**Kick-off: two-channel thermocouple feedthrough on a CF40 flange**

Users of vacuum furnaces and coating chambers want the signals of two type K thermocouples out through one small port. We will build 2,000 a year at a factory cost of no more than €120, connectors included.

**Port.** CF40 to ISO 3669: 70 mm across, 12.7 mm thick, six M6 bolts on a 58.7 mm circle, standard copper gasket.

**Air side.** Miniature flat pins to ASTM E1684: 7.9 mm apart, 0.8 mm thick, 2.4 mm (positive) and 3.2 mm (negative) wide. Supply two mating connectors for 2.4 to 3 mm cable. They must be our own, so that spares don't depend on another firm. They must refuse reversed polarity and pull off straight with 3 to 15 N. Everything stays within 55 mm of the flange's outer face and inside a 35 mm circle, so that a spanner reaches the bolts.

**Vacuum side.** Users fix sensor wires with M2 screws. The fixing points lie at least 60 mm in from the flange's sealing face, clear of the port tube. Nothing reaches past 110 mm or outside a 35 mm circle. No plastic, zinc or grease.

**Duty**
- Chamber pressure down to 1e-9 mbar; helium leak under 1e-9 mbar·l/s.
- Some chambers are filled with inert gas to 40 bar at room temperature.
- Bakes at 400 °C with the connectors off; connectors work at up to 100 °C.
- With 50 K between the two sides, the feedthrough adds less than 1 K of error.
- At least 1,000 MΩ at 500 V between any leg and the shell or another leg.

**Resources.** We have CNC turning and milling, grinding, sheet and press work, TIG and laser welding, vacuum furnaces, cleaning and leak testing. Suppliers cover castings, forgings, glass seals, technical ceramics, plating, plastics, rubber, springs, wire and fasteners.

---

**What the brief really asks**

Three demands pull against each other. The signal wants thermocouple alloy all the way through. The 400 °C bake and the vacuum want a ceramic seal. The 40 bar fill wants thick steel, which grows 17 ppm/K where alumina grows 7. To leave margin, I design the sealed body for 55 bar, bakes at 450 °C and 1e-10 mbar.

Copper pins would be easy to buy and seal, but they lose the temperature difference across the wall: 50 K at 41 µV/K is 2 mV, a 50 K error. So each leg keeps one alloy from sensor screw to cable: KP (nickel-chromium) for the positive, KN (nickel-aluminium) for the negative.

**Four wires on a square**

Two connectors side by side, 18.5 mm between centres, would put the wires in a row 26.4 mm long. With a 5.95 mm seal round each wire, the row needs over 32 mm inside, and the shell and its joint then pass the 35 mm circle. I stack the connectors instead, with the wires on a 7.9 mm square. The widest air-side feature is then a 28 mm weld rim.

The lower connector is the upper one turned over, so KP wires lie on one diagonal and KN on the other. One pair of moulds serves both connectors, which the cost aim favours.

**Keeping the furnace away from the knife edge**

Brazing the seals straight into the flange would send the finished knife edge through the furnace and fill each load with heavy flanges. I braze them into a small 304 cup, weld that to a 304 adapter, and weld the adapter into the flange. The two 1.2 mm rims take an edge weld. Inside it they part in an open vee, which rinses and pumps out. The adapter's neck is welded on the vacuum side, so the gap round it opens to air.

**A floor for 55 bar**

A drawn cup is cheaper than a turned one. Brazing anneals it to a yield of about 205 MPa. A plain 2 mm floor over the 19.5 mm bore would see 1.24·p·r²/t² = 1.24 × 5.5 × 9.75²/2² = 162 MPa, and 5.3 mm holes at 7.9 mm pitch leave a third of the metal between them: about 490 MPa. I turn the cup from bar with a 4 mm floor. That gives 41 MPa plain. Between the holes and their seats about 27% of the section modulus remains, so about 150 MPa.

**Seals that let steel and ceramic move**

Compression glass seals are usually rated well below 400 °C. One alumina disc for all four wires would be about 16 mm across, and from 850 °C the steel would shrink some 0.13 mm more than the disc. Four 4.8 mm insulators cut that to 0.04 mm each. That is still 0.8% strain, eight times what the steel takes elastically, so I don't braze them straight into the floor either.

Each insulator therefore hangs in a thin sleeve of Kovar, whose expansion is near alumina's. The foot is brazed in the steel, the upper band to the ceramic. The wall is 0.325 mm, and bending dies out in about 2.5·√(r·t) = 2.5·√(2.81 × 0.325) = 2.4 mm. I leave 3 mm unbrazed. A Kovar cap closes each insulator round its wire. Gas pressure pushes cap, insulator and sleeve onto their seats.

The insulator is 14 mm long with a 1.4 mm bore round the 1.3 mm wire. A sideways push on a connector thus bears on ceramic at the air end, 14 mm from the cap.

**Long soft wires inside the chamber**

The tabs' screw holes must lie beyond 60 mm. KP wires are 103 mm long and KN wires 124 mm, which puts the holes 72 and 93 mm in from the sealing face. Side by side, two 5 mm tab ends would sit 2.9 mm apart; staggered by 21 mm, their screws stay clear and the longer leg shows polarity.

Without support, the end of a KN wire moves 6.6 mm, as much as the gap between two wires, under about 0.5 N (3·E·I·δ/L³ over 103 mm). Two alumina spacers hold the square. They float between crimps in the KP wires, 2 mm wide where the spacer's holes are 1.5 mm.

**A connector that grips without a spring alloy**

The contact must be thermocouple strip, which is a modest spring. I give it a 0.2 mm leaf and lay a bow of hard 301 stainless behind it. Together they press on the blade with about 9 N, an estimate to be tested. With two blades, two rubbing faces each and friction of 0.1 to 0.3, the pull is 4 to 11 N.

The 3.2 mm KN blade cannot enter the 2.6 mm KP slot, which settles polarity. A step stops the blades after 11 mm.

The housing has blind chambers 1.8 mm high, awkward to mill. With 8,000 bodies and covers a year I mould them in PA6-GF30, good for 130 °C. Front and rear slides core slots and chambers.

**How the rest is made**

The flange is turned with both knife flanks in one chucking, then drilled and grooved. Sleeves and caps are turned from Kovar. Insulators are pressed, fired, ground where they are brazed, and metallised there only; bare ceramic between insulates. Blades, tabs and contacts are cut from strip, with the alloys kept apart. Screws, washers, brass inserts and silicone grommets are bought.

**Order of assembly**

1. Stand the cup rim up. Drop in sleeves, insulators, caps and wires, and braze all sixteen joints in one furnace run. Leak test.
2. Weld cup to adapter and adapter to flange.
3. Thread on the spacers and crimp the KP wires.
4. Spot weld tabs and blades, each to its own alloy. Clean and test.
5. Fit inserts, contacts with their springs, washers, terminal screws, grommets and covers, then push the connectors on.

**Check against the brief**

- Port sizes: met; 70 mm across, 12.7 mm thick, six 6.7 mm holes for M6 on 58.7 mm, a 48.3 mm recess for the standard gasket.
- Pins: met; 7.9 mm pitch, 0.8 mm thick, 2.4 and 3.2 mm wide.
- Cable of 2.4 to 3 mm: grip to be tested.
- Our own connectors, reversed polarity refused: met; 3.2 mm blade against 2.6 mm slot.
- Pull of 3 to 15 N: estimated at 4 to 11 N, to be tested.
- Air side: met; 48 mm long, 28 mm across.
- Vacuum side: met; M2 fixing points at 72 and 93 mm, furthest end at 96 mm, about 17 mm across the tabs.
- No plastic, zinc or grease in vacuum: met; steel, nickel alloys, alumina and silver-copper-palladium braze.
- 1e-9 mbar and leak rate: to be tested.
- 40 bar: the floor has margin by hand working; the weld rims and the seals need a proof test.
- 400 °C bake: to be tested.
- Connectors at 100 °C: the nylon bears 130 °C; the grip at 100 °C is to be tested.
- Added error under 1 K: to be tested; no leg changes alloy, but class 1 stock may stray by 1.5 K, so KP and KN batches must be measured over the 50 K and matched.
- Insulation: to be tested. The smallest gap from a leg to the shell is about 1.3 mm, at a seal cap.
- Cost: not costed; parts and shop time must be summed against the €120 before release. One connector design for both pairs, four identical seals and a single furnace run serve it.

Weak spots: about 4 N sideways at a connector's cable end starts to bend the soft wires where they leave the ceramic. This stays open: either the cup gets a support for the connectors, which isn't in the model yet, or the buyer must agree that cables are tied and connectors pulled straight. Friction alone holds the connectors. They can be replaced, but a leaking seal scraps the whole body.

design.py (build123d, millimetres) builds the pieces and their assembly, and ends with product, the parts list, where each made piece names the folder of its shop programs. Its other words: bodies: what moves as one, the first standing still; joins: how the copies of a body hold; joints: a tree, each at 0 in the pose drawn; holds_by: the pair that keeps a setting, or hand, or load; flexible: thin and springy; stops: copies that meet at the end of a range; order: each copy with the way it comes from, and how far; show: about six seconds of the product at work; stands: false if it is held, hung or bolted down; mounted: what a wall, door or bench holds; set: formed after fitting; comes_out: pulls right out; part_of: the larger machine; yearly: how many are made in a year; spec: the ratings, loads, sizes and flows of such a product.

FILE: design.py
"""Two-pair type K thermocouple feedthrough on a CF40 flange. Air lies toward -x, vacuum toward +x."""
from math import radians, tan

from build123d import *


# Flange: CF40 (2.75 inch) to ISO 3669
FLANGE_D, FLANGE_T, FLANGE_CHAMFER = 70, 12.7, 0.6
BOLTS, BOLT_CIRCLE, BOLT_D, BOLT_START = 6, 58.7, 6.7, 30
RECESS_D, RECESS_DEPTH = 48.3, 1.2  # gasket recess
KNIFE_D, KNIFE_DEPTH, KNIFE_ANGLE = 41.9, 0.65, 20  # knife edge
BORE_D, LIP_W, RELIEF_W, RELIEF_DEPTH = 18.1, 1, 1.5, 1.5  # bore, weld lip and its relief
BORE_CHAMFER = 0.2  # clears the root of the adapter's shoulder
ROOT_R = 0.5  # where the knife's flank meets the recess wall
LEAK_W, LEAK_DEPTH = 1.5, 1.2  # leak-test grooves
FLOOR_Z = FLANGE_T - RECESS_DEPTH
KNIFE_Z = FLANGE_T - KNIFE_DEPTH
ROOT_Z = KNIFE_Z - (RECESS_D - KNIFE_D) / 2 * tan(radians(KNIFE_ANGLE))
KNIFE_FOOT_D = KNIFE_D - 2 * (KNIFE_Z - FLOOR_Z) * tan(radians(KNIFE_ANGLE))

# Adapter and cup, rim to rim
RIM_D, RIM_T, RIM_R, RIM_X = 28, 1.2, 0.5, -7.5
ADAPTER_D = 19.05
ADAPTER_BORE, ADAPTER_FLARE = 16, 3.5  # wall and radius behind the rim, for 55 bar
ADAPTER_L = FLOOR_Z - RIM_X
NECK_D, NECK_R = 18, 0.2  # enters the flange as far as its shoulder
MOUTH_L = 5  # the bore opens round the seals
CUP_D, CUP_H, CUP_CORNER, CUP_FLARE = 24.5, 7.5, 2.5, 1
CUP_BORE, CUP_DEPTH, CUP_INSIDE_R = 19.5, 3.5, 0.4  # leaves a floor that bears 55 bar when annealed
VENT_D, VENT_DEPTH = 26, 1.5  # the rims part in an open vee inside the weld, which rinses and pumps out
PASS_D, SEAT_D, SEAT_DEPTH = 5.3, 6, 1  # holes that clear the insulators, and seats for the sleeves

# Ceramic seals: sleeve, insulator and cap stack by their own weight, from the vacuum side
INSULATOR_D, INSULATOR_OUT = 4.8, 4
INSULATOR_BORE, CERAMIC_CHAMFER = 1.4, 0.2  # the close bore takes the connector's side load off the wire's braze
HEAD_D, HEAD_L = 5.6, 1.5  # the insulator's head rests on its sleeve
SLEEVE_D, SLEEVE_L = 5.95, 5.5  # the bore of its foot continues the cup's hole
BAND_BORE, BAND_L, TAPER_L = 4.9, 1.5, 0.5  # brazed to the ceramic here; from the seat to the band the sleeve flexes
CAP_D, CAP_T = 3.6, 0.4  # brazed on the insulator's head
COLLAR_D, CAP_BORE, CAP_L, CAP_R = 2, 1.35, 2.5, 0.5  # the collar is brazed round the wire

# Blades: miniature flat pins to ASTM E1684. KP is the positive leg, KN the negative
PITCH, STRIP_T = 7.9, 0.8
STRIP_W = {"KP": 2.4, "KN": 3.2}
LEG_Y = {"KP": PITCH / 2, "KN": -PITCH / 2}
BLADE_L, BLADE_ENGAGED, STRIP_CORNER = 15, 11, 0.4
BEVEL_H, BEVEL_ANGLE = 0.25, 20  # on the side of the nose that lifts the contact

# Conductors, spacers and tabs
WIRE_D, WIRE_X = 1.3, -23.7
WIRE_L = {"KP": 103, "KN": 124}
SPACER_D, SPACER_T, SPACER_X = 14.5, 2, (39, 55)
SPACER_HOLE = 1.5
CRIMP_L, CRIMP_W, CRIMP_T, CRIMP_GAP = 1, 2, 0.7, 0.5  # pinches that stand clear of the spacers
TAB_L, TAB_LAP, TAB_END, TAB_HOLE = 23, 15, 5, 2.5

# Connector: the mouth at x = 0, the cover's joint at z = 0
PLUG_X, PLUG_L, PLUG_W, PLUG_H, NOSE_L = -24, 24, 16.5, 8, 10.5
NOSE_R, TAIL_R, EDGE_R, INSIDE_R, SEAM, DRAFT = 1, 2.5, 0.6, 0.4, 0.2, 1
GRIP_X, GRIP_PITCH, GRIPS, GRIP_R, GRIP_DEPTH = -13, 4, 3, 2.5, 0.5
EYE_X, EYE_SINK_D = -5.5, 4.2
EYE_D, EYE_SINK = 2.7, 1.3  # the cross hole narrows between the chambers
COVER_SCREWS = [(-20, y) for y in (5.5, -5.5)]
COVER_SINK_D = 3.6
COVER_HOLE, COVER_SINK = 1.9, 1.4
CABLE_D = 3.8
OVERRUN = 1  # of the cores, past the wall that they pierce
SLOT_H, SLOT_PLAY = 1, 0.2  # the blade's guide, without draft
FUNNEL_L, FUNNEL_ANGLE = 0.5, 40  # lead-in all round the slot
CHAMBER_X, CHAMBER_W = -0.9, 3.6  # for contact and spring, behind the front wall
CHAMBER_FLOOR, CHAMBER_ROOF, CORE_DRAFT = 0.1, 1.9, 0.5
STOP_X, STOP_W, STOP_Z = -11.7, 3, 1.4  # lugs of the cover behind the springs
TERMINAL_X, ROOM_X, ROOM_W, ROOM_H = -15, -17.4, 13, 2.8  # terminal room
TERMINALS = [(TERMINAL_X, y) for y in LEG_Y.values()]
RIB_L, RIB_W, RIB_H = 5, 1.2, 2.4  # barrier between the terminals
POCKET_X, POCKET_Y, POCKET_L, POCKET_W, POCKET_DEPTH = -7, 4.4, 11, 3.4, 2.2  # coring underneath
GROMMET_X, GROMMET_D, GROMMET_BORE, GROMMET_L = -21.3, 5.5, 2.5, 2  # grips 2.4 to 3 mm cable
GLAND_D, GLAND_L = 5.1, 3.4  # the grommet fills 70 to 83% of the room round the cable
INSERT_L, INSERT_WALL = 2.5, 0.5  # drawn to the size of its through hole; the knurl, 0.4 larger, melts into the nylon

# Screws to ISO 7045: thread, length, head diameter, head height
COVER_SCREW = (1.6, 5, 3.2, 1.3)
TERMINAL_SCREW = (2, 3, 4, 1.6)
WASHER_D, WASHER_BORE, WASHER_T = 4.5, 2.2, 0.3  # ISO 7092, between the head and the cable's core

# Socket contact: a terminal pad and a thin leaf. A bow spring lies in its valley, bears on the chamber's roof
# with both feet, and presses it on the middle of the blade with about 9 N
LEAF_T, LEAF_W, LEAF_R, PAD, PAD_HOLE = 0.2, 3.4, 2, 4.2, 2.2  # hard-rolled strip
LEAF_RUNS = [(2.9, 0), (1.8, 30), (5, -6), (4.4, 12)]  # length and slope, from the screw on
LEAF_FREE = 3  # the arch is bent so many degrees further than it sits; unplugged, the tip stays above the slot
SPRING_RUNS = [(0.6, 0), (4.15, -17), (4.15, 17), (0.6, 0)]  # as thick and wide as the leaf
SPRING_R, SPRING_BACK = 1.5, 9.35  # its rear end lies so far behind the front wall
SPRING_FREE = 7  # the bow is bent so many degrees further than it sits

AXIS_Z = FLANGE_D / 2
TIP_X = RIM_X - CUP_H - INSULATOR_OUT
SEAT_X = RIM_X - CUP_DEPTH - SEAT_DEPTH
SHANK_L = SEAT_X + SLEEVE_L - TIP_X
INSULATOR_L = SHANK_L + HEAD_L
STRIP_Z = (PITCH + WIRE_D) / 2
ON_BASE = (Align.CENTER, Align.CENTER, Align.MIN)
HANGING = (Align.CENTER, Align.CENTER, Align.MAX)
FROM_X = (Align.MIN, Align.CENTER)
TO_X = (Align.MAX, Align.CENTER)


def make_flange():
    with BuildPart() as flange:
        with BuildSketch(Plane.XZ) as section:
            Polygon((BORE_D / 2, 0), (FLANGE_D / 2, 0), (FLANGE_D / 2, FLANGE_T), (RECESS_D / 2, FLANGE_T),
                    (RECESS_D / 2, ROOT_Z), (KNIFE_D / 2, KNIFE_Z), (KNIFE_FOOT_D / 2, FLOOR_Z),
                    (BORE_D / 2, FLOOR_Z), align=None)
            chamfer(section.vertices().group_by(Axis.X)[-1], FLANGE_CHAMFER)
            chamfer(section.vertices().sort_by_distance((BORE_D / 2, 0))[0], BORE_CHAMFER)
            fillet(section.vertices().sort_by_distance((RECESS_D / 2, ROOT_Z))[0], ROOT_R)
            with Locations((BORE_D / 2 + LIP_W, FLOOR_Z)):
                Rectangle(RELIEF_W, 2 * RELIEF_DEPTH, align=FROM_X, mode=Mode.SUBTRACT)
        revolve(axis=Axis.Z)
        with PolarLocations(BOLT_CIRCLE / 2, BOLTS, BOLT_START):
            Hole(BOLT_D / 2)
        with BuildSketch(Plane.XY.offset(FLANGE_T)):
            Rectangle(FLANGE_D + LEAK_W, LEAK_W)
            Circle((RECESS_D - LEAK_W) / 2, mode=Mode.SUBTRACT)
        extrude(amount=-LEAK_DEPTH, mode=Mode.SUBTRACT)
    return flange.part


def rimmed(d, length, flare):
    """A round body that stands on its weld rim."""
    with BuildPart() as body:
        with BuildSketch(Plane.XZ) as section:
            Polygon((0, 0), (RIM_D / 2, 0), (RIM_D / 2, RIM_T), (d / 2, RIM_T), (d / 2, length), (0, length), align=None)
            fillet(section.vertices().sort_by_distance((d / 2, RIM_T))[0], flare)
            fillet(section.vertices().sort_by_distance((RIM_D / 2, RIM_T))[0], RIM_R)
        revolve(axis=Axis.Z)
    return body.part


def make_adapter():
    with BuildPart() as adapter:
        add(rimmed(ADAPTER_D, -RIM_X, ADAPTER_FLARE))
        Cylinder(NECK_D / 2, ADAPTER_L, align=ON_BASE)
        fillet(adapter.edges(Select.LAST).filter_by(GeomType.CIRCLE).sort_by_distance((0, 0, -RIM_X))[0], NECK_R)
        Hole(ADAPTER_BORE / 2)
        Cone(CUP_BORE / 2, ADAPTER_BORE / 2, MOUTH_L, align=ON_BASE, mode=Mode.SUBTRACT)
    return adapter.part


def make_cup():
    with BuildPart() as cup:
        add(rimmed(CUP_D, CUP_H, CUP_FLARE))
        fillet(cup.edges().group_by(Axis.Z)[-1], CUP_CORNER)
        Cylinder(CUP_BORE / 2, CUP_DEPTH, align=ON_BASE, mode=Mode.SUBTRACT)
        fillet(cup.edges(Select.LAST).group_by(Axis.Z)[-1], CUP_INSIDE_R)
        Cone(VENT_D / 2, CUP_BORE / 2, VENT_DEPTH, align=ON_BASE, mode=Mode.SUBTRACT)
        with GridLocations(PITCH, PITCH, 2, 2):
            Hole(PASS_D / 2)
            Cylinder(SEAT_D / 2, CUP_DEPTH + SEAT_DEPTH, align=ON_BASE, mode=Mode.SUBTRACT)
    return cup.part


def make_seal_sleeve():
    """Its foot follows the steel and its band the ceramic; the thin wall between them takes up the difference."""
    foot, band, wall = PASS_D / 2, BAND_BORE / 2, (SLEEVE_D - PASS_D) / 2
    bore = [(foot, 0), (foot, SLEEVE_L - BAND_L - TAPER_L), (band, SLEEVE_L - BAND_L), (band, SLEEVE_L)]
    with BuildPart() as sleeve:
        with BuildSketch(Plane.XZ):
            Polygon(*[(r + wall, z) for r, z in bore], *reversed(bore), align=None)
        revolve(axis=Axis.Z)
    return sleeve.part


def make_insulator(stock=0):
    """Metallised only under the sleeve's band and under the cap; stock is what grinding takes off."""
    with BuildPart() as insulator:
        Cylinder(INSULATOR_D / 2 + stock, SHANK_L, align=ON_BASE)
        with Locations((0, 0, SHANK_L + HEAD_L / 2)):
            Cylinder(HEAD_D / 2, HEAD_L + 2 * stock)
        levels = insulator.edges().group_by(Axis.Z)
        chamfer(levels[0] + levels[-1], CERAMIC_CHAMFER + stock)
        Hole(INSULATOR_BORE / 2)
    return insulator.part


def make_seal_cap():
    with BuildPart() as cap:
        with BuildSketch(Plane.XZ) as section:
            Polygon((0, 0), (CAP_D / 2, 0), (CAP_D / 2, CAP_T), (COLLAR_D / 2, CAP_T), (COLLAR_D / 2, CAP_L), (0, CAP_L), align=None)
            fillet(section.vertices().sort_by_distance((COLLAR_D / 2, CAP_T))[0], CAP_R)
        revolve(axis=Axis.Z)
        Hole(CAP_BORE / 2)
    return cap.part


def make_conductor_kp():
    """The spacers float on the wires, captive between pinches in the positive ones."""
    with BuildPart() as wire:
        Cylinder(WIRE_D / 2, WIRE_L["KP"], align=ON_BASE)
        crimps = [Plane.XY.offset(x - WIRE_X + side) for x in SPACER_X for side in (-CRIMP_L - CRIMP_GAP, SPACER_T + CRIMP_GAP)]
        with Locations(*crimps):
            Cylinder(WIRE_D, CRIMP_L, align=ON_BASE, mode=Mode.SUBTRACT)
        with BuildSketch(*crimps):
            SlotOverall(CRIMP_W, CRIMP_T, rotation=90)
        extrude(amount=CRIMP_L)
    return wire.part


def make_conductor_kn():
    with BuildPart() as wire:
        Cylinder(WIRE_D / 2, WIRE_L["KN"], align=ON_BASE)
    return wire.part


def make_spacer():
    with BuildPart() as spacer:
        Cylinder(SPACER_D / 2, SPACER_T, align=ON_BASE)
        chamfer(spacer.edges().filter_by(GeomType.CIRCLE), CERAMIC_CHAMFER)
        with GridLocations(PITCH, PITCH, 2, 2):
            Hole(SPACER_HOLE / 2)
    return spacer.part


def round_nosed(length, width):
    """A strip along x, its round nose at the origin."""
    with BuildSketch() as strip:
        with Locations((width / 2, 0)):
            Circle(width / 2)
            Rectangle(length - width / 2, width, align=FROM_X)
        fillet(strip.vertices().group_by(Axis.X)[-1], STRIP_CORNER)
    return strip.sketch


def make_blade(leg):
    with BuildPart() as blade:
        extrude(round_nosed(BLADE_L, STRIP_W[leg]), STRIP_T)
        split(bisect_by=Plane.XY.offset(STRIP_T - BEVEL_H).rotated((0, -BEVEL_ANGLE, 0)), keep=Keep.BOTTOM)
    return blade.part


def make_tab(leg):
    with BuildPart() as tab:
        with BuildSketch():
            add(round_nosed(TAB_L - TAB_END / 2, STRIP_W[leg]))
            with Locations((TAB_L - TAB_END / 2, 0)):
                RectangleRounded(TAB_END, TAB_END, STRIP_CORNER)
                Circle(TAB_HOLE / 2, mode=Mode.SUBTRACT)  # for an M2 screw
        extrude(amount=STRIP_T)
    return tab.part


def bent_strip(runs, radius):
    """A strip that starts flat on z = 0 and runs toward +x."""
    corners = [Vector(0, LEAF_T / 2)]
    for length, slope in runs:
        corners.append(corners[-1] + Vector(length, 0).rotate(Axis.Z, slope))
    with BuildPart() as strip:
        with BuildSketch(Plane.XZ):
            with BuildLine():
                FilletPolyline(*corners, radius=radius + LEAF_T / 2)
            trace(line_width=LEAF_T)
        extrude(amount=LEAF_W / 2, both=True)
    return strip.part


def make_socket_contact():
    with BuildPart() as contact:
        add(bent_strip(LEAF_RUNS, LEAF_R))
        with BuildSketch():
            RectangleRounded(PAD, PAD, LEAF_T)
        extrude(amount=LEAF_T)
        Hole(PAD_HOLE / 2)
    return contact.part


def make_backing_spring():
    return bent_strip(SPRING_RUNS, SPRING_R)


def housing_half():
    """The connector's outer shape above its joint, with finger grips along both sides."""
    with BuildPart() as half:
        with BuildSketch() as plan:
            Rectangle(PLUG_L, PLUG_W, align=TO_X)
            fillet(plan.vertices().group_by(Axis.X)[0], TAIL_R)
            fillet(plan.vertices().group_by(Axis.X)[-1], NOSE_R)
        extrude(amount=PLUG_H / 2, taper=DRAFT)
        with Locations((GRIP_X, 0)), GridLocations(GRIP_PITCH, PLUG_W + 2 * (GRIP_R - GRIP_DEPTH), GRIPS, 2):
            Cone(GRIP_R, GRIP_R + PLUG_H * tan(radians(DRAFT)), PLUG_H, align=ON_BASE, mode=Mode.SUBTRACT)
        fillet(half.edges().group_by(Axis.Z)[-1], EDGE_R)
    return half.part


def cable_way():
    """The cable entry and the grommet's seat, half in the body and half in the cover."""
    with BuildPart() as way:
        with Locations(Plane.YZ.offset(-PLUG_L)):
            Cylinder(CABLE_D / 2, PLUG_L + ROOM_X + OVERRUN, align=ON_BASE)
        with Locations(Plane.YZ.offset(GROMMET_X)):
            Cylinder(GLAND_D / 2, GLAND_L)
    return way.part


def slots():
    """A narrow and a wide guide for the blades, each with a funnel; the step at their end is the stop."""
    with BuildPart() as ways:
        for leg, y in LEG_Y.items():
            with BuildSketch(Plane.YZ.offset(-BLADE_ENGAGED)), Locations((y, (SLOT_H - STRIP_T) / 2)):
                Rectangle(STRIP_W[leg] + SLOT_PLAY, SLOT_H)
            extrude(amount=BLADE_ENGAGED - FUNNEL_L)
        for throat in ways.faces().group_by(Axis.X)[-1]:
            extrude(throat, FUNNEL_L + OVERRUN, taper=-FUNNEL_ANGLE)
    return ways.part


def chambers():
    """The rooms for contacts and springs, open toward the terminals."""
    with BuildPart() as rooms:
        with BuildSketch(Plane.YZ.offset(CHAMBER_X)), Locations(*[(y, CHAMBER_FLOOR) for y in LEG_Y.values()]):
            Rectangle(CHAMBER_W, CHAMBER_ROOF - CHAMBER_FLOOR, align=(Align.CENTER, Align.MIN))
        extrude(amount=PLUG_L + OVERRUN, dir=(-1, 0, 0), taper=-CORE_DRAFT)
        split(bisect_by=Plane.XY)
    return rooms.part


def terminal_room():
    with BuildPart() as room:
        with BuildSketch():
            RectangleRounded(-ROOM_X, ROOM_W, EDGE_R, align=TO_X)
        extrude(amount=ROOM_H, taper=DRAFT)
        fillet(room.edges().group_by(Axis.Z)[-1], INSIDE_R)
        with BuildSketch(Plane.XY.offset(STOP_Z)), GridLocations(0, PITCH, 1, 2):
            Rectangle(-STOP_X, STOP_W, align=TO_X)
        extrude(amount=ROOM_H, taper=-DRAFT, mode=Mode.SUBTRACT)
    return room.part


def make_connector_body():
    with BuildPart() as body:
        add(housing_half())
        split(bisect_by=Plane.YZ.offset(-NOSE_L).rotated((0, DRAFT, 0)))
        add(housing_half(), rotation=(180, 0, 0))
        with BuildSketch(), Locations((-NOSE_L - RIB_L, 0)):
            Rectangle(RIB_L + RIB_W, RIB_W, align=FROM_X)
        extrude(amount=RIB_H, taper=DRAFT)
        with BuildSketch(Plane.XY.offset(-PLUG_H / 2)), Locations((POCKET_X, POCKET_Y), (POCKET_X, -POCKET_Y)):
            RectangleRounded(POCKET_L, POCKET_W, NOSE_R)
        extrude(amount=POCKET_DEPTH, taper=DRAFT, mode=Mode.SUBTRACT)
        fillet(body.edges(Select.LAST).group_by(Axis.Z)[-1], INSIDE_R)
        add(slots(), mode=Mode.SUBTRACT)
        add(chambers(), mode=Mode.SUBTRACT)
        add(cable_way(), mode=Mode.SUBTRACT)
        with Locations((EYE_X, 0, PLUG_H / 2)):
            CounterBoreHole(EYE_D / 2, EYE_SINK_D / 2, EYE_SINK)
        for screw, places in ((COVER_SCREW, COVER_SCREWS), (TERMINAL_SCREW, TERMINALS)):
            with Locations(*places):
                Cylinder(screw[0] / 2 + INSERT_WALL, PLUG_H / 2, align=HANGING, mode=Mode.SUBTRACT)
    return body.part


def make_connector_cover():
    with BuildPart() as cover:
        add(housing_half())
        split(bisect_by=Plane.YZ.offset(-NOSE_L - SEAM).rotated((0, -DRAFT, 0)), keep=Keep.BOTTOM)
        add(terminal_room(), mode=Mode.SUBTRACT)
        add(cable_way(), mode=Mode.SUBTRACT)
        with Locations((0, 0, PLUG_H / 2)), Locations(*COVER_SCREWS):
            CounterBoreHole(COVER_HOLE / 2, COVER_SINK_D / 2, COVER_SINK)
    return cover.part


def make_screw(d, length, head_d, head_h):
    with BuildPart() as screw:
        Cylinder(head_d / 2, head_h, align=ON_BASE)
        fillet(screw.edges().group_by(Axis.Z)[-1], head_h / 2)
        with BuildSketch(Plane.XY.offset(head_h)), PolarLocations(0, 2, angular_range=180):
            Rectangle(d, d / 4)
        extrude(amount=-head_h / 2, mode=Mode.SUBTRACT)
        Cylinder(d / 2, length, align=HANGING)
    return screw.part


def make_terminal_washer():
    with BuildPart() as washer:
        Cylinder(WASHER_D / 2, WASHER_T, align=ON_BASE)
        Hole(WASHER_BORE / 2)
    return washer.part


def make_insert(d):
    with BuildPart() as insert:
        Cylinder(d / 2 + INSERT_WALL, INSERT_L, align=HANGING)
        Hole(d / 2)
    return insert.part


def make_grommet():
    with BuildPart() as grommet:
        Cylinder(GROMMET_D / 2, GROMMET_L, align=ON_BASE)
        Hole(GROMMET_BORE / 2)
    return grommet.part


if __name__ == "__main__":
    to_vacuum, to_air = (0, 90, 0), (0, -90, 0)
    centre = Location((0, 0, AXIS_Z))
    pairs = [centre, centre * Rot(180, 0, 0)]  # the lower pair is the upper one turned over
    kp, kn = ([pair * Pos(0, y, PITCH / 2) for pair in pairs] for y in LEG_Y.values())
    plugs = [pair * Pos(PLUG_X, 0, STRIP_Z + STRIP_T / 2) for pair in pairs]
    terminals = [plug * Pos(x, y) for plug in plugs for x, y in TERMINALS]
    bosses = [plug * Pos(x, y) for plug in plugs for x, y in COVER_SCREWS]
    roofs = [plug * Location((CHAMBER_X, y, CHAMBER_ROOF), (0, CORE_DRAFT, 0)) for plug in plugs for y in LEG_Y.values()]
    blade_at = Pos(PLUG_X - BLADE_ENGAGED, 0, WIRE_D / 2)
    tab_at = {leg: Pos(WIRE_X + length - TAB_LAP, 0, WIRE_D / 2) for leg, length in WIRE_L.items()}
    assembly = Compound(children=[
        centre * Location((0, 0, 0), to_vacuum) * make_flange(),  # Flange-1
        centre * Location((RIM_X, 0, 0), to_vacuum) * make_adapter(),  # Adapter-1
        centre * Location((RIM_X, 0, 0), to_air) * make_cup(),  # Cup-1
        *[at * Location((SEAT_X, 0, 0), to_vacuum) * make_seal_sleeve() for at in kp + kn],  # Seal sleeve
        *[at * Location((TIP_X, 0, 0), to_vacuum) * make_insulator() for at in kp + kn],  # Insulator
        *[at * Location((TIP_X + INSULATOR_L, 0, 0), to_vacuum) * make_seal_cap() for at in kp + kn],  # Seal cap
        *[at * Location((WIRE_X, 0, 0), to_vacuum) * make_conductor_kp() for at in kp],  # Conductor KP
        *[at * Location((WIRE_X, 0, 0), to_vacuum) * make_conductor_kn() for at in kn],  # Conductor KN
        *[centre * Location((x, 0, 0), to_vacuum) * make_spacer() for x in SPACER_X],  # Spacer
        *[at * tab_at["KP"] * make_tab("KP") for at in kp],  # Tab KP
        *[at * tab_at["KN"] * make_tab("KN") for at in kn],  # Tab KN
        *[at * blade_at * make_blade("KP") for at in kp],  # Blade KP
        *[at * blade_at * make_blade("KN") for at in kn],  # Blade KN
        *[at * make_connector_body() for at in plugs],  # Connector body
        *[at * make_connector_cover() for at in plugs],  # Connector cover
        *[at * make_socket_contact() for at in terminals[0::2]],  # Socket contact KP
        *[at * make_socket_contact() for at in terminals[1::2]],  # Socket contact KN
        *[at * Pos(-SPRING_BACK, 0, -LEAF_T) * make_backing_spring() for at in roofs],  # Backing spring
        *[at * make_insert(TERMINAL_SCREW[0]) for at in terminals],  # Terminal insert
        *[at * Pos(0, 0, LEAF_T) * make_terminal_washer() for at in terminals],  # Terminal washer
        *[at * Pos(0, 0, LEAF_T + WASHER_T) * make_screw(*TERMINAL_SCREW) for at in terminals],  # Terminal screw
        *[at * make_insert(COVER_SCREW[0]) for at in bosses],  # Cover insert
        *[at * Pos(0, 0, PLUG_H / 2 - COVER_SINK) * make_screw(*COVER_SCREW) for at in bosses],  # Cover screw
        *[at * Location((GROMMET_X - GROMMET_L / 2, 0, 0), to_vacuum) * make_grommet() for at in plugs],  # Grommet
    ])


def copies(name, count=4):
    return [f"{name}-{n + 1}" for n in range(count)]


def legs(name, pairs=(1, 2)):
    return [f"{name} {leg}-{n}" for leg in LEG_Y for n in pairs]


def both(name, n):
    """Connector n's two copies."""
    return [f"{name}-{2 * n - 1}", f"{name}-{2 * n}"]


def connector_steps(n, up):
    """How connector n goes together; up is the side on which its cover lies. Each contact slides in with its spring."""
    down = {"from": [0, 0, up], "travel": 10}
    return [{"put": [f"Connector body-{n}"]},
            {"put": both("Terminal insert", n) + both("Cover insert", n), **down},
            *[step for contact, spring in zip(legs("Socket contact", [n]), both("Backing spring", n)) for step in (
                {"group": f"sprung {contact}", "steps": [{"put": [contact]}, {"put": [spring], **down}]},
                {"put": [f"@sprung {contact}"], "path": [[-NOSE_L, 0, 0], [0, 0, 10 * up]]})],
            {"put": both("Terminal washer", n), **down},
            {"put": both("Terminal screw", n), **down},
            {"put": [f"Grommet-{n}"], **down},
            {"put": [f"Connector cover-{n}"], **down},
            {"put": both("Cover screw", n), **down}]


def copies_in(steps):
    return [copy for step in steps for copy in step.get("put") or copies_in(step["steps"]) if not copy.startswith("@")]


AIR, VACUUM = [-1, 0, 0], [1, 0, 0]
CONNECTORS = [("upper connector", 1, 1), ("lower connector", 2, -1)]
PULL = 18
KP = {"grade": "thermocouple alloy KP, NiCr10, IEC 60584-1 class 1", "material": "nichrome", "finish": "stainless steel"}
KN = {"grade": "thermocouple alloy KN, NiAl2Mn2Si1, IEC 60584-1 class 1", "material": "nickel alloy 200", "finish": "steel"}
STAINLESS = {"material": "stainless steel 304", "finish": "stainless steel"}
KOVAR = {"material": "nickel alloy Kovar", "finish": "steel"}
ALUMINA = {"material": "ceramic Al2O3", "finish": "white ceramic"}
NYLON = {"material": "PA6-GF30", "finish": "#f0cd1e plastic"}

product = {
    "name": "Two-pair type K thermocouple feedthrough on a CF40 flange",
    "yearly": 2000,
    "pieces": {
        "Flange": {"folder": "flange", **STAINLESS},
        "Adapter": {"folder": "adapter", **STAINLESS},
        "Cup": {"folder": "cup", **STAINLESS},
        "Seal sleeve": {"folder": "seal_sleeve", **KOVAR},
        "Insulator": {"folder": "insulator", **ALUMINA},
        "Seal cap": {"folder": "seal_cap", **KOVAR},
        "Conductor KP": {"folder": "conductor_kp", **KP, "set": True},
        "Conductor KN": {"folder": "conductor_kn", **KN, "finish": "#4f4546 metal"},
        "Spacer": {"folder": "spacer", **ALUMINA},
        "Tab KP": {"folder": "tab_kp", **KP},
        "Tab KN": {"folder": "tab_kn", **KN},
        "Blade KP": {"folder": "blade_kp", **KP},
        "Blade KN": {"folder": "blade_kn", **KN},
        "Connector body": {"folder": "connector_body", **NYLON},
        "Connector cover": {"folder": "connector_cover", **NYLON},
        "Socket contact KP": {"folder": "socket_contact_kp", **KP, "flexible": True},
        "Socket contact KN": {"folder": "socket_contact_kn", **KN, "flexible": True},
        "Backing spring": {"folder": "backing_spring", **STAINLESS, "material": "stainless spring steel 301", "flexible": True},
        "Terminal insert": {"bought": "INSERT M2x2.5"},
        "Terminal washer": {"bought": "small washer ISO 7092 M2, 4.5 x 2.2 x 0.3", **STAINLESS},
        "Terminal screw": {"bought": "ISO7045 M2x3"},
        "Cover insert": {"bought": "INSERT M1.6x2.5"},
        "Cover screw": {"bought": "ISO7045 M1.6x5"},
        "Grommet": {"bought": "silicone sleeve grommet 5.5 x 2.5 x 2", "material": "silicone", "finish": "black rubber"},
    },
    "bodies": {"feedthrough": ["Flange-1"],
               **{name: copies_in(connector_steps(n, up)) for name, n, up in CONNECTORS}},
    "joins": [
        # One vacuum furnace run, rim up, the wires standing on a fixture;
        # silver-copper-palladium filler wets the bare steel and nickel alloys
        *[[a, b, "braze"] for n, wire in enumerate(legs("Conductor"), 1)
          for a, b in (("Cup-1", f"Seal sleeve-{n}"), (f"Seal sleeve-{n}", f"Insulator-{n}"),
                       (f"Insulator-{n}", f"Seal cap-{n}"), (f"Seal cap-{n}", wire))],
        # TIG edge welds, at the rims and at the lip on the vacuum side
        ["Cup-1", "Adapter-1", "weld"], ["Adapter-1", "Flange-1", "weld"],
        # Spot welds, like alloy to like
        *[[strip, wire, "weld"] for name in ("Tab", "Blade") for strip, wire in zip(legs(name), legs("Conductor"))],
        # The knurled inserts are melted in, not pressed cold
        *[[f"{name} insert-{k}", f"Connector body-{(k + 1) // 2}", "press"] for name in ("Terminal", "Cover") for k in range(1, 5)],
    ],
    "joints": [{"name": name, "type": "slide", "on": "feedthrough", "moves": name, "axis": AIR, "range": [0, PULL],
                "at": [PLUG_X, 0, AXIS_Z + up * (STRIP_Z + STRIP_T / 2)], "comes_out": True,
                "holds_by": [f"Socket contact KN-{n}", f"Blade KN-{n}"]} for name, n, up in CONNECTORS],
    "stops": [{"joint": name, "at": 0, "between": [f"Connector body-{n}", f"Blade KN-{n}"]} for name, n, up in CONNECTORS],
    "order": [
        {"group": "seal", "steps": [
            {"put": ["Cup-1"]},
            *[{"put": copies(name), "from": VACUUM, "travel": 15} for name in ("Seal sleeve", "Insulator", "Seal cap")],
            {"put": legs("Conductor"), "from": VACUUM, "travel": 25}]},
        {"put": ["@seal"]},
        {"put": ["Adapter-1"], "from": VACUUM, "travel": 115},
        {"put": ["Flange-1"], "from": VACUUM, "travel": 110},
        *[{"put": [spacer], "from": VACUUM, "travel": 70} for spacer in copies("Spacer", 2)],
        *[{"put": legs(name, [n]), "from": [0, 0, up], "travel": 15} for name in ("Tab", "Blade") for _, n, up in CONNECTORS],
        *[{"group": name, "steps": connector_steps(n, up)} for name, n, up in CONNECTORS],
        *[{"put": [f"@{name}"], "from": AIR, "travel": PULL} for name, n, up in CONNECTORS],
    ],
    "show": [{"move": {name: to}, "seconds": 1.5} for to in (PULL, 0) for name, n, up in CONNECTORS],
    "stands": False,
    "mounted": ["Flange-1"],
    "part_of": "vacuum chamber",
    "spec": {
        "mates": [["Flange-1", "CF40 flange", [FLANGE_T, 0, AXIS_Z], VACUUM]],
        "vacuum": ["Flange-1", "Adapter-1", "Cup-1", *copies("Seal sleeve"), *copies("Insulator"), *copies("Seal cap"),
                   *legs("Conductor"), *copies("Spacer", 2), *legs("Tab")],
        "mbar": 1e-10, "bar": 55, "grams": 375,
        "bake_c": 450, "range_c": [-269, 450],  # of the sealed body alone, with the connectors pulled off
        "loads": [{"in": "Cup-1", "bar": 55}, {"in": "Adapter-1", "bar": 55}],
    },
}
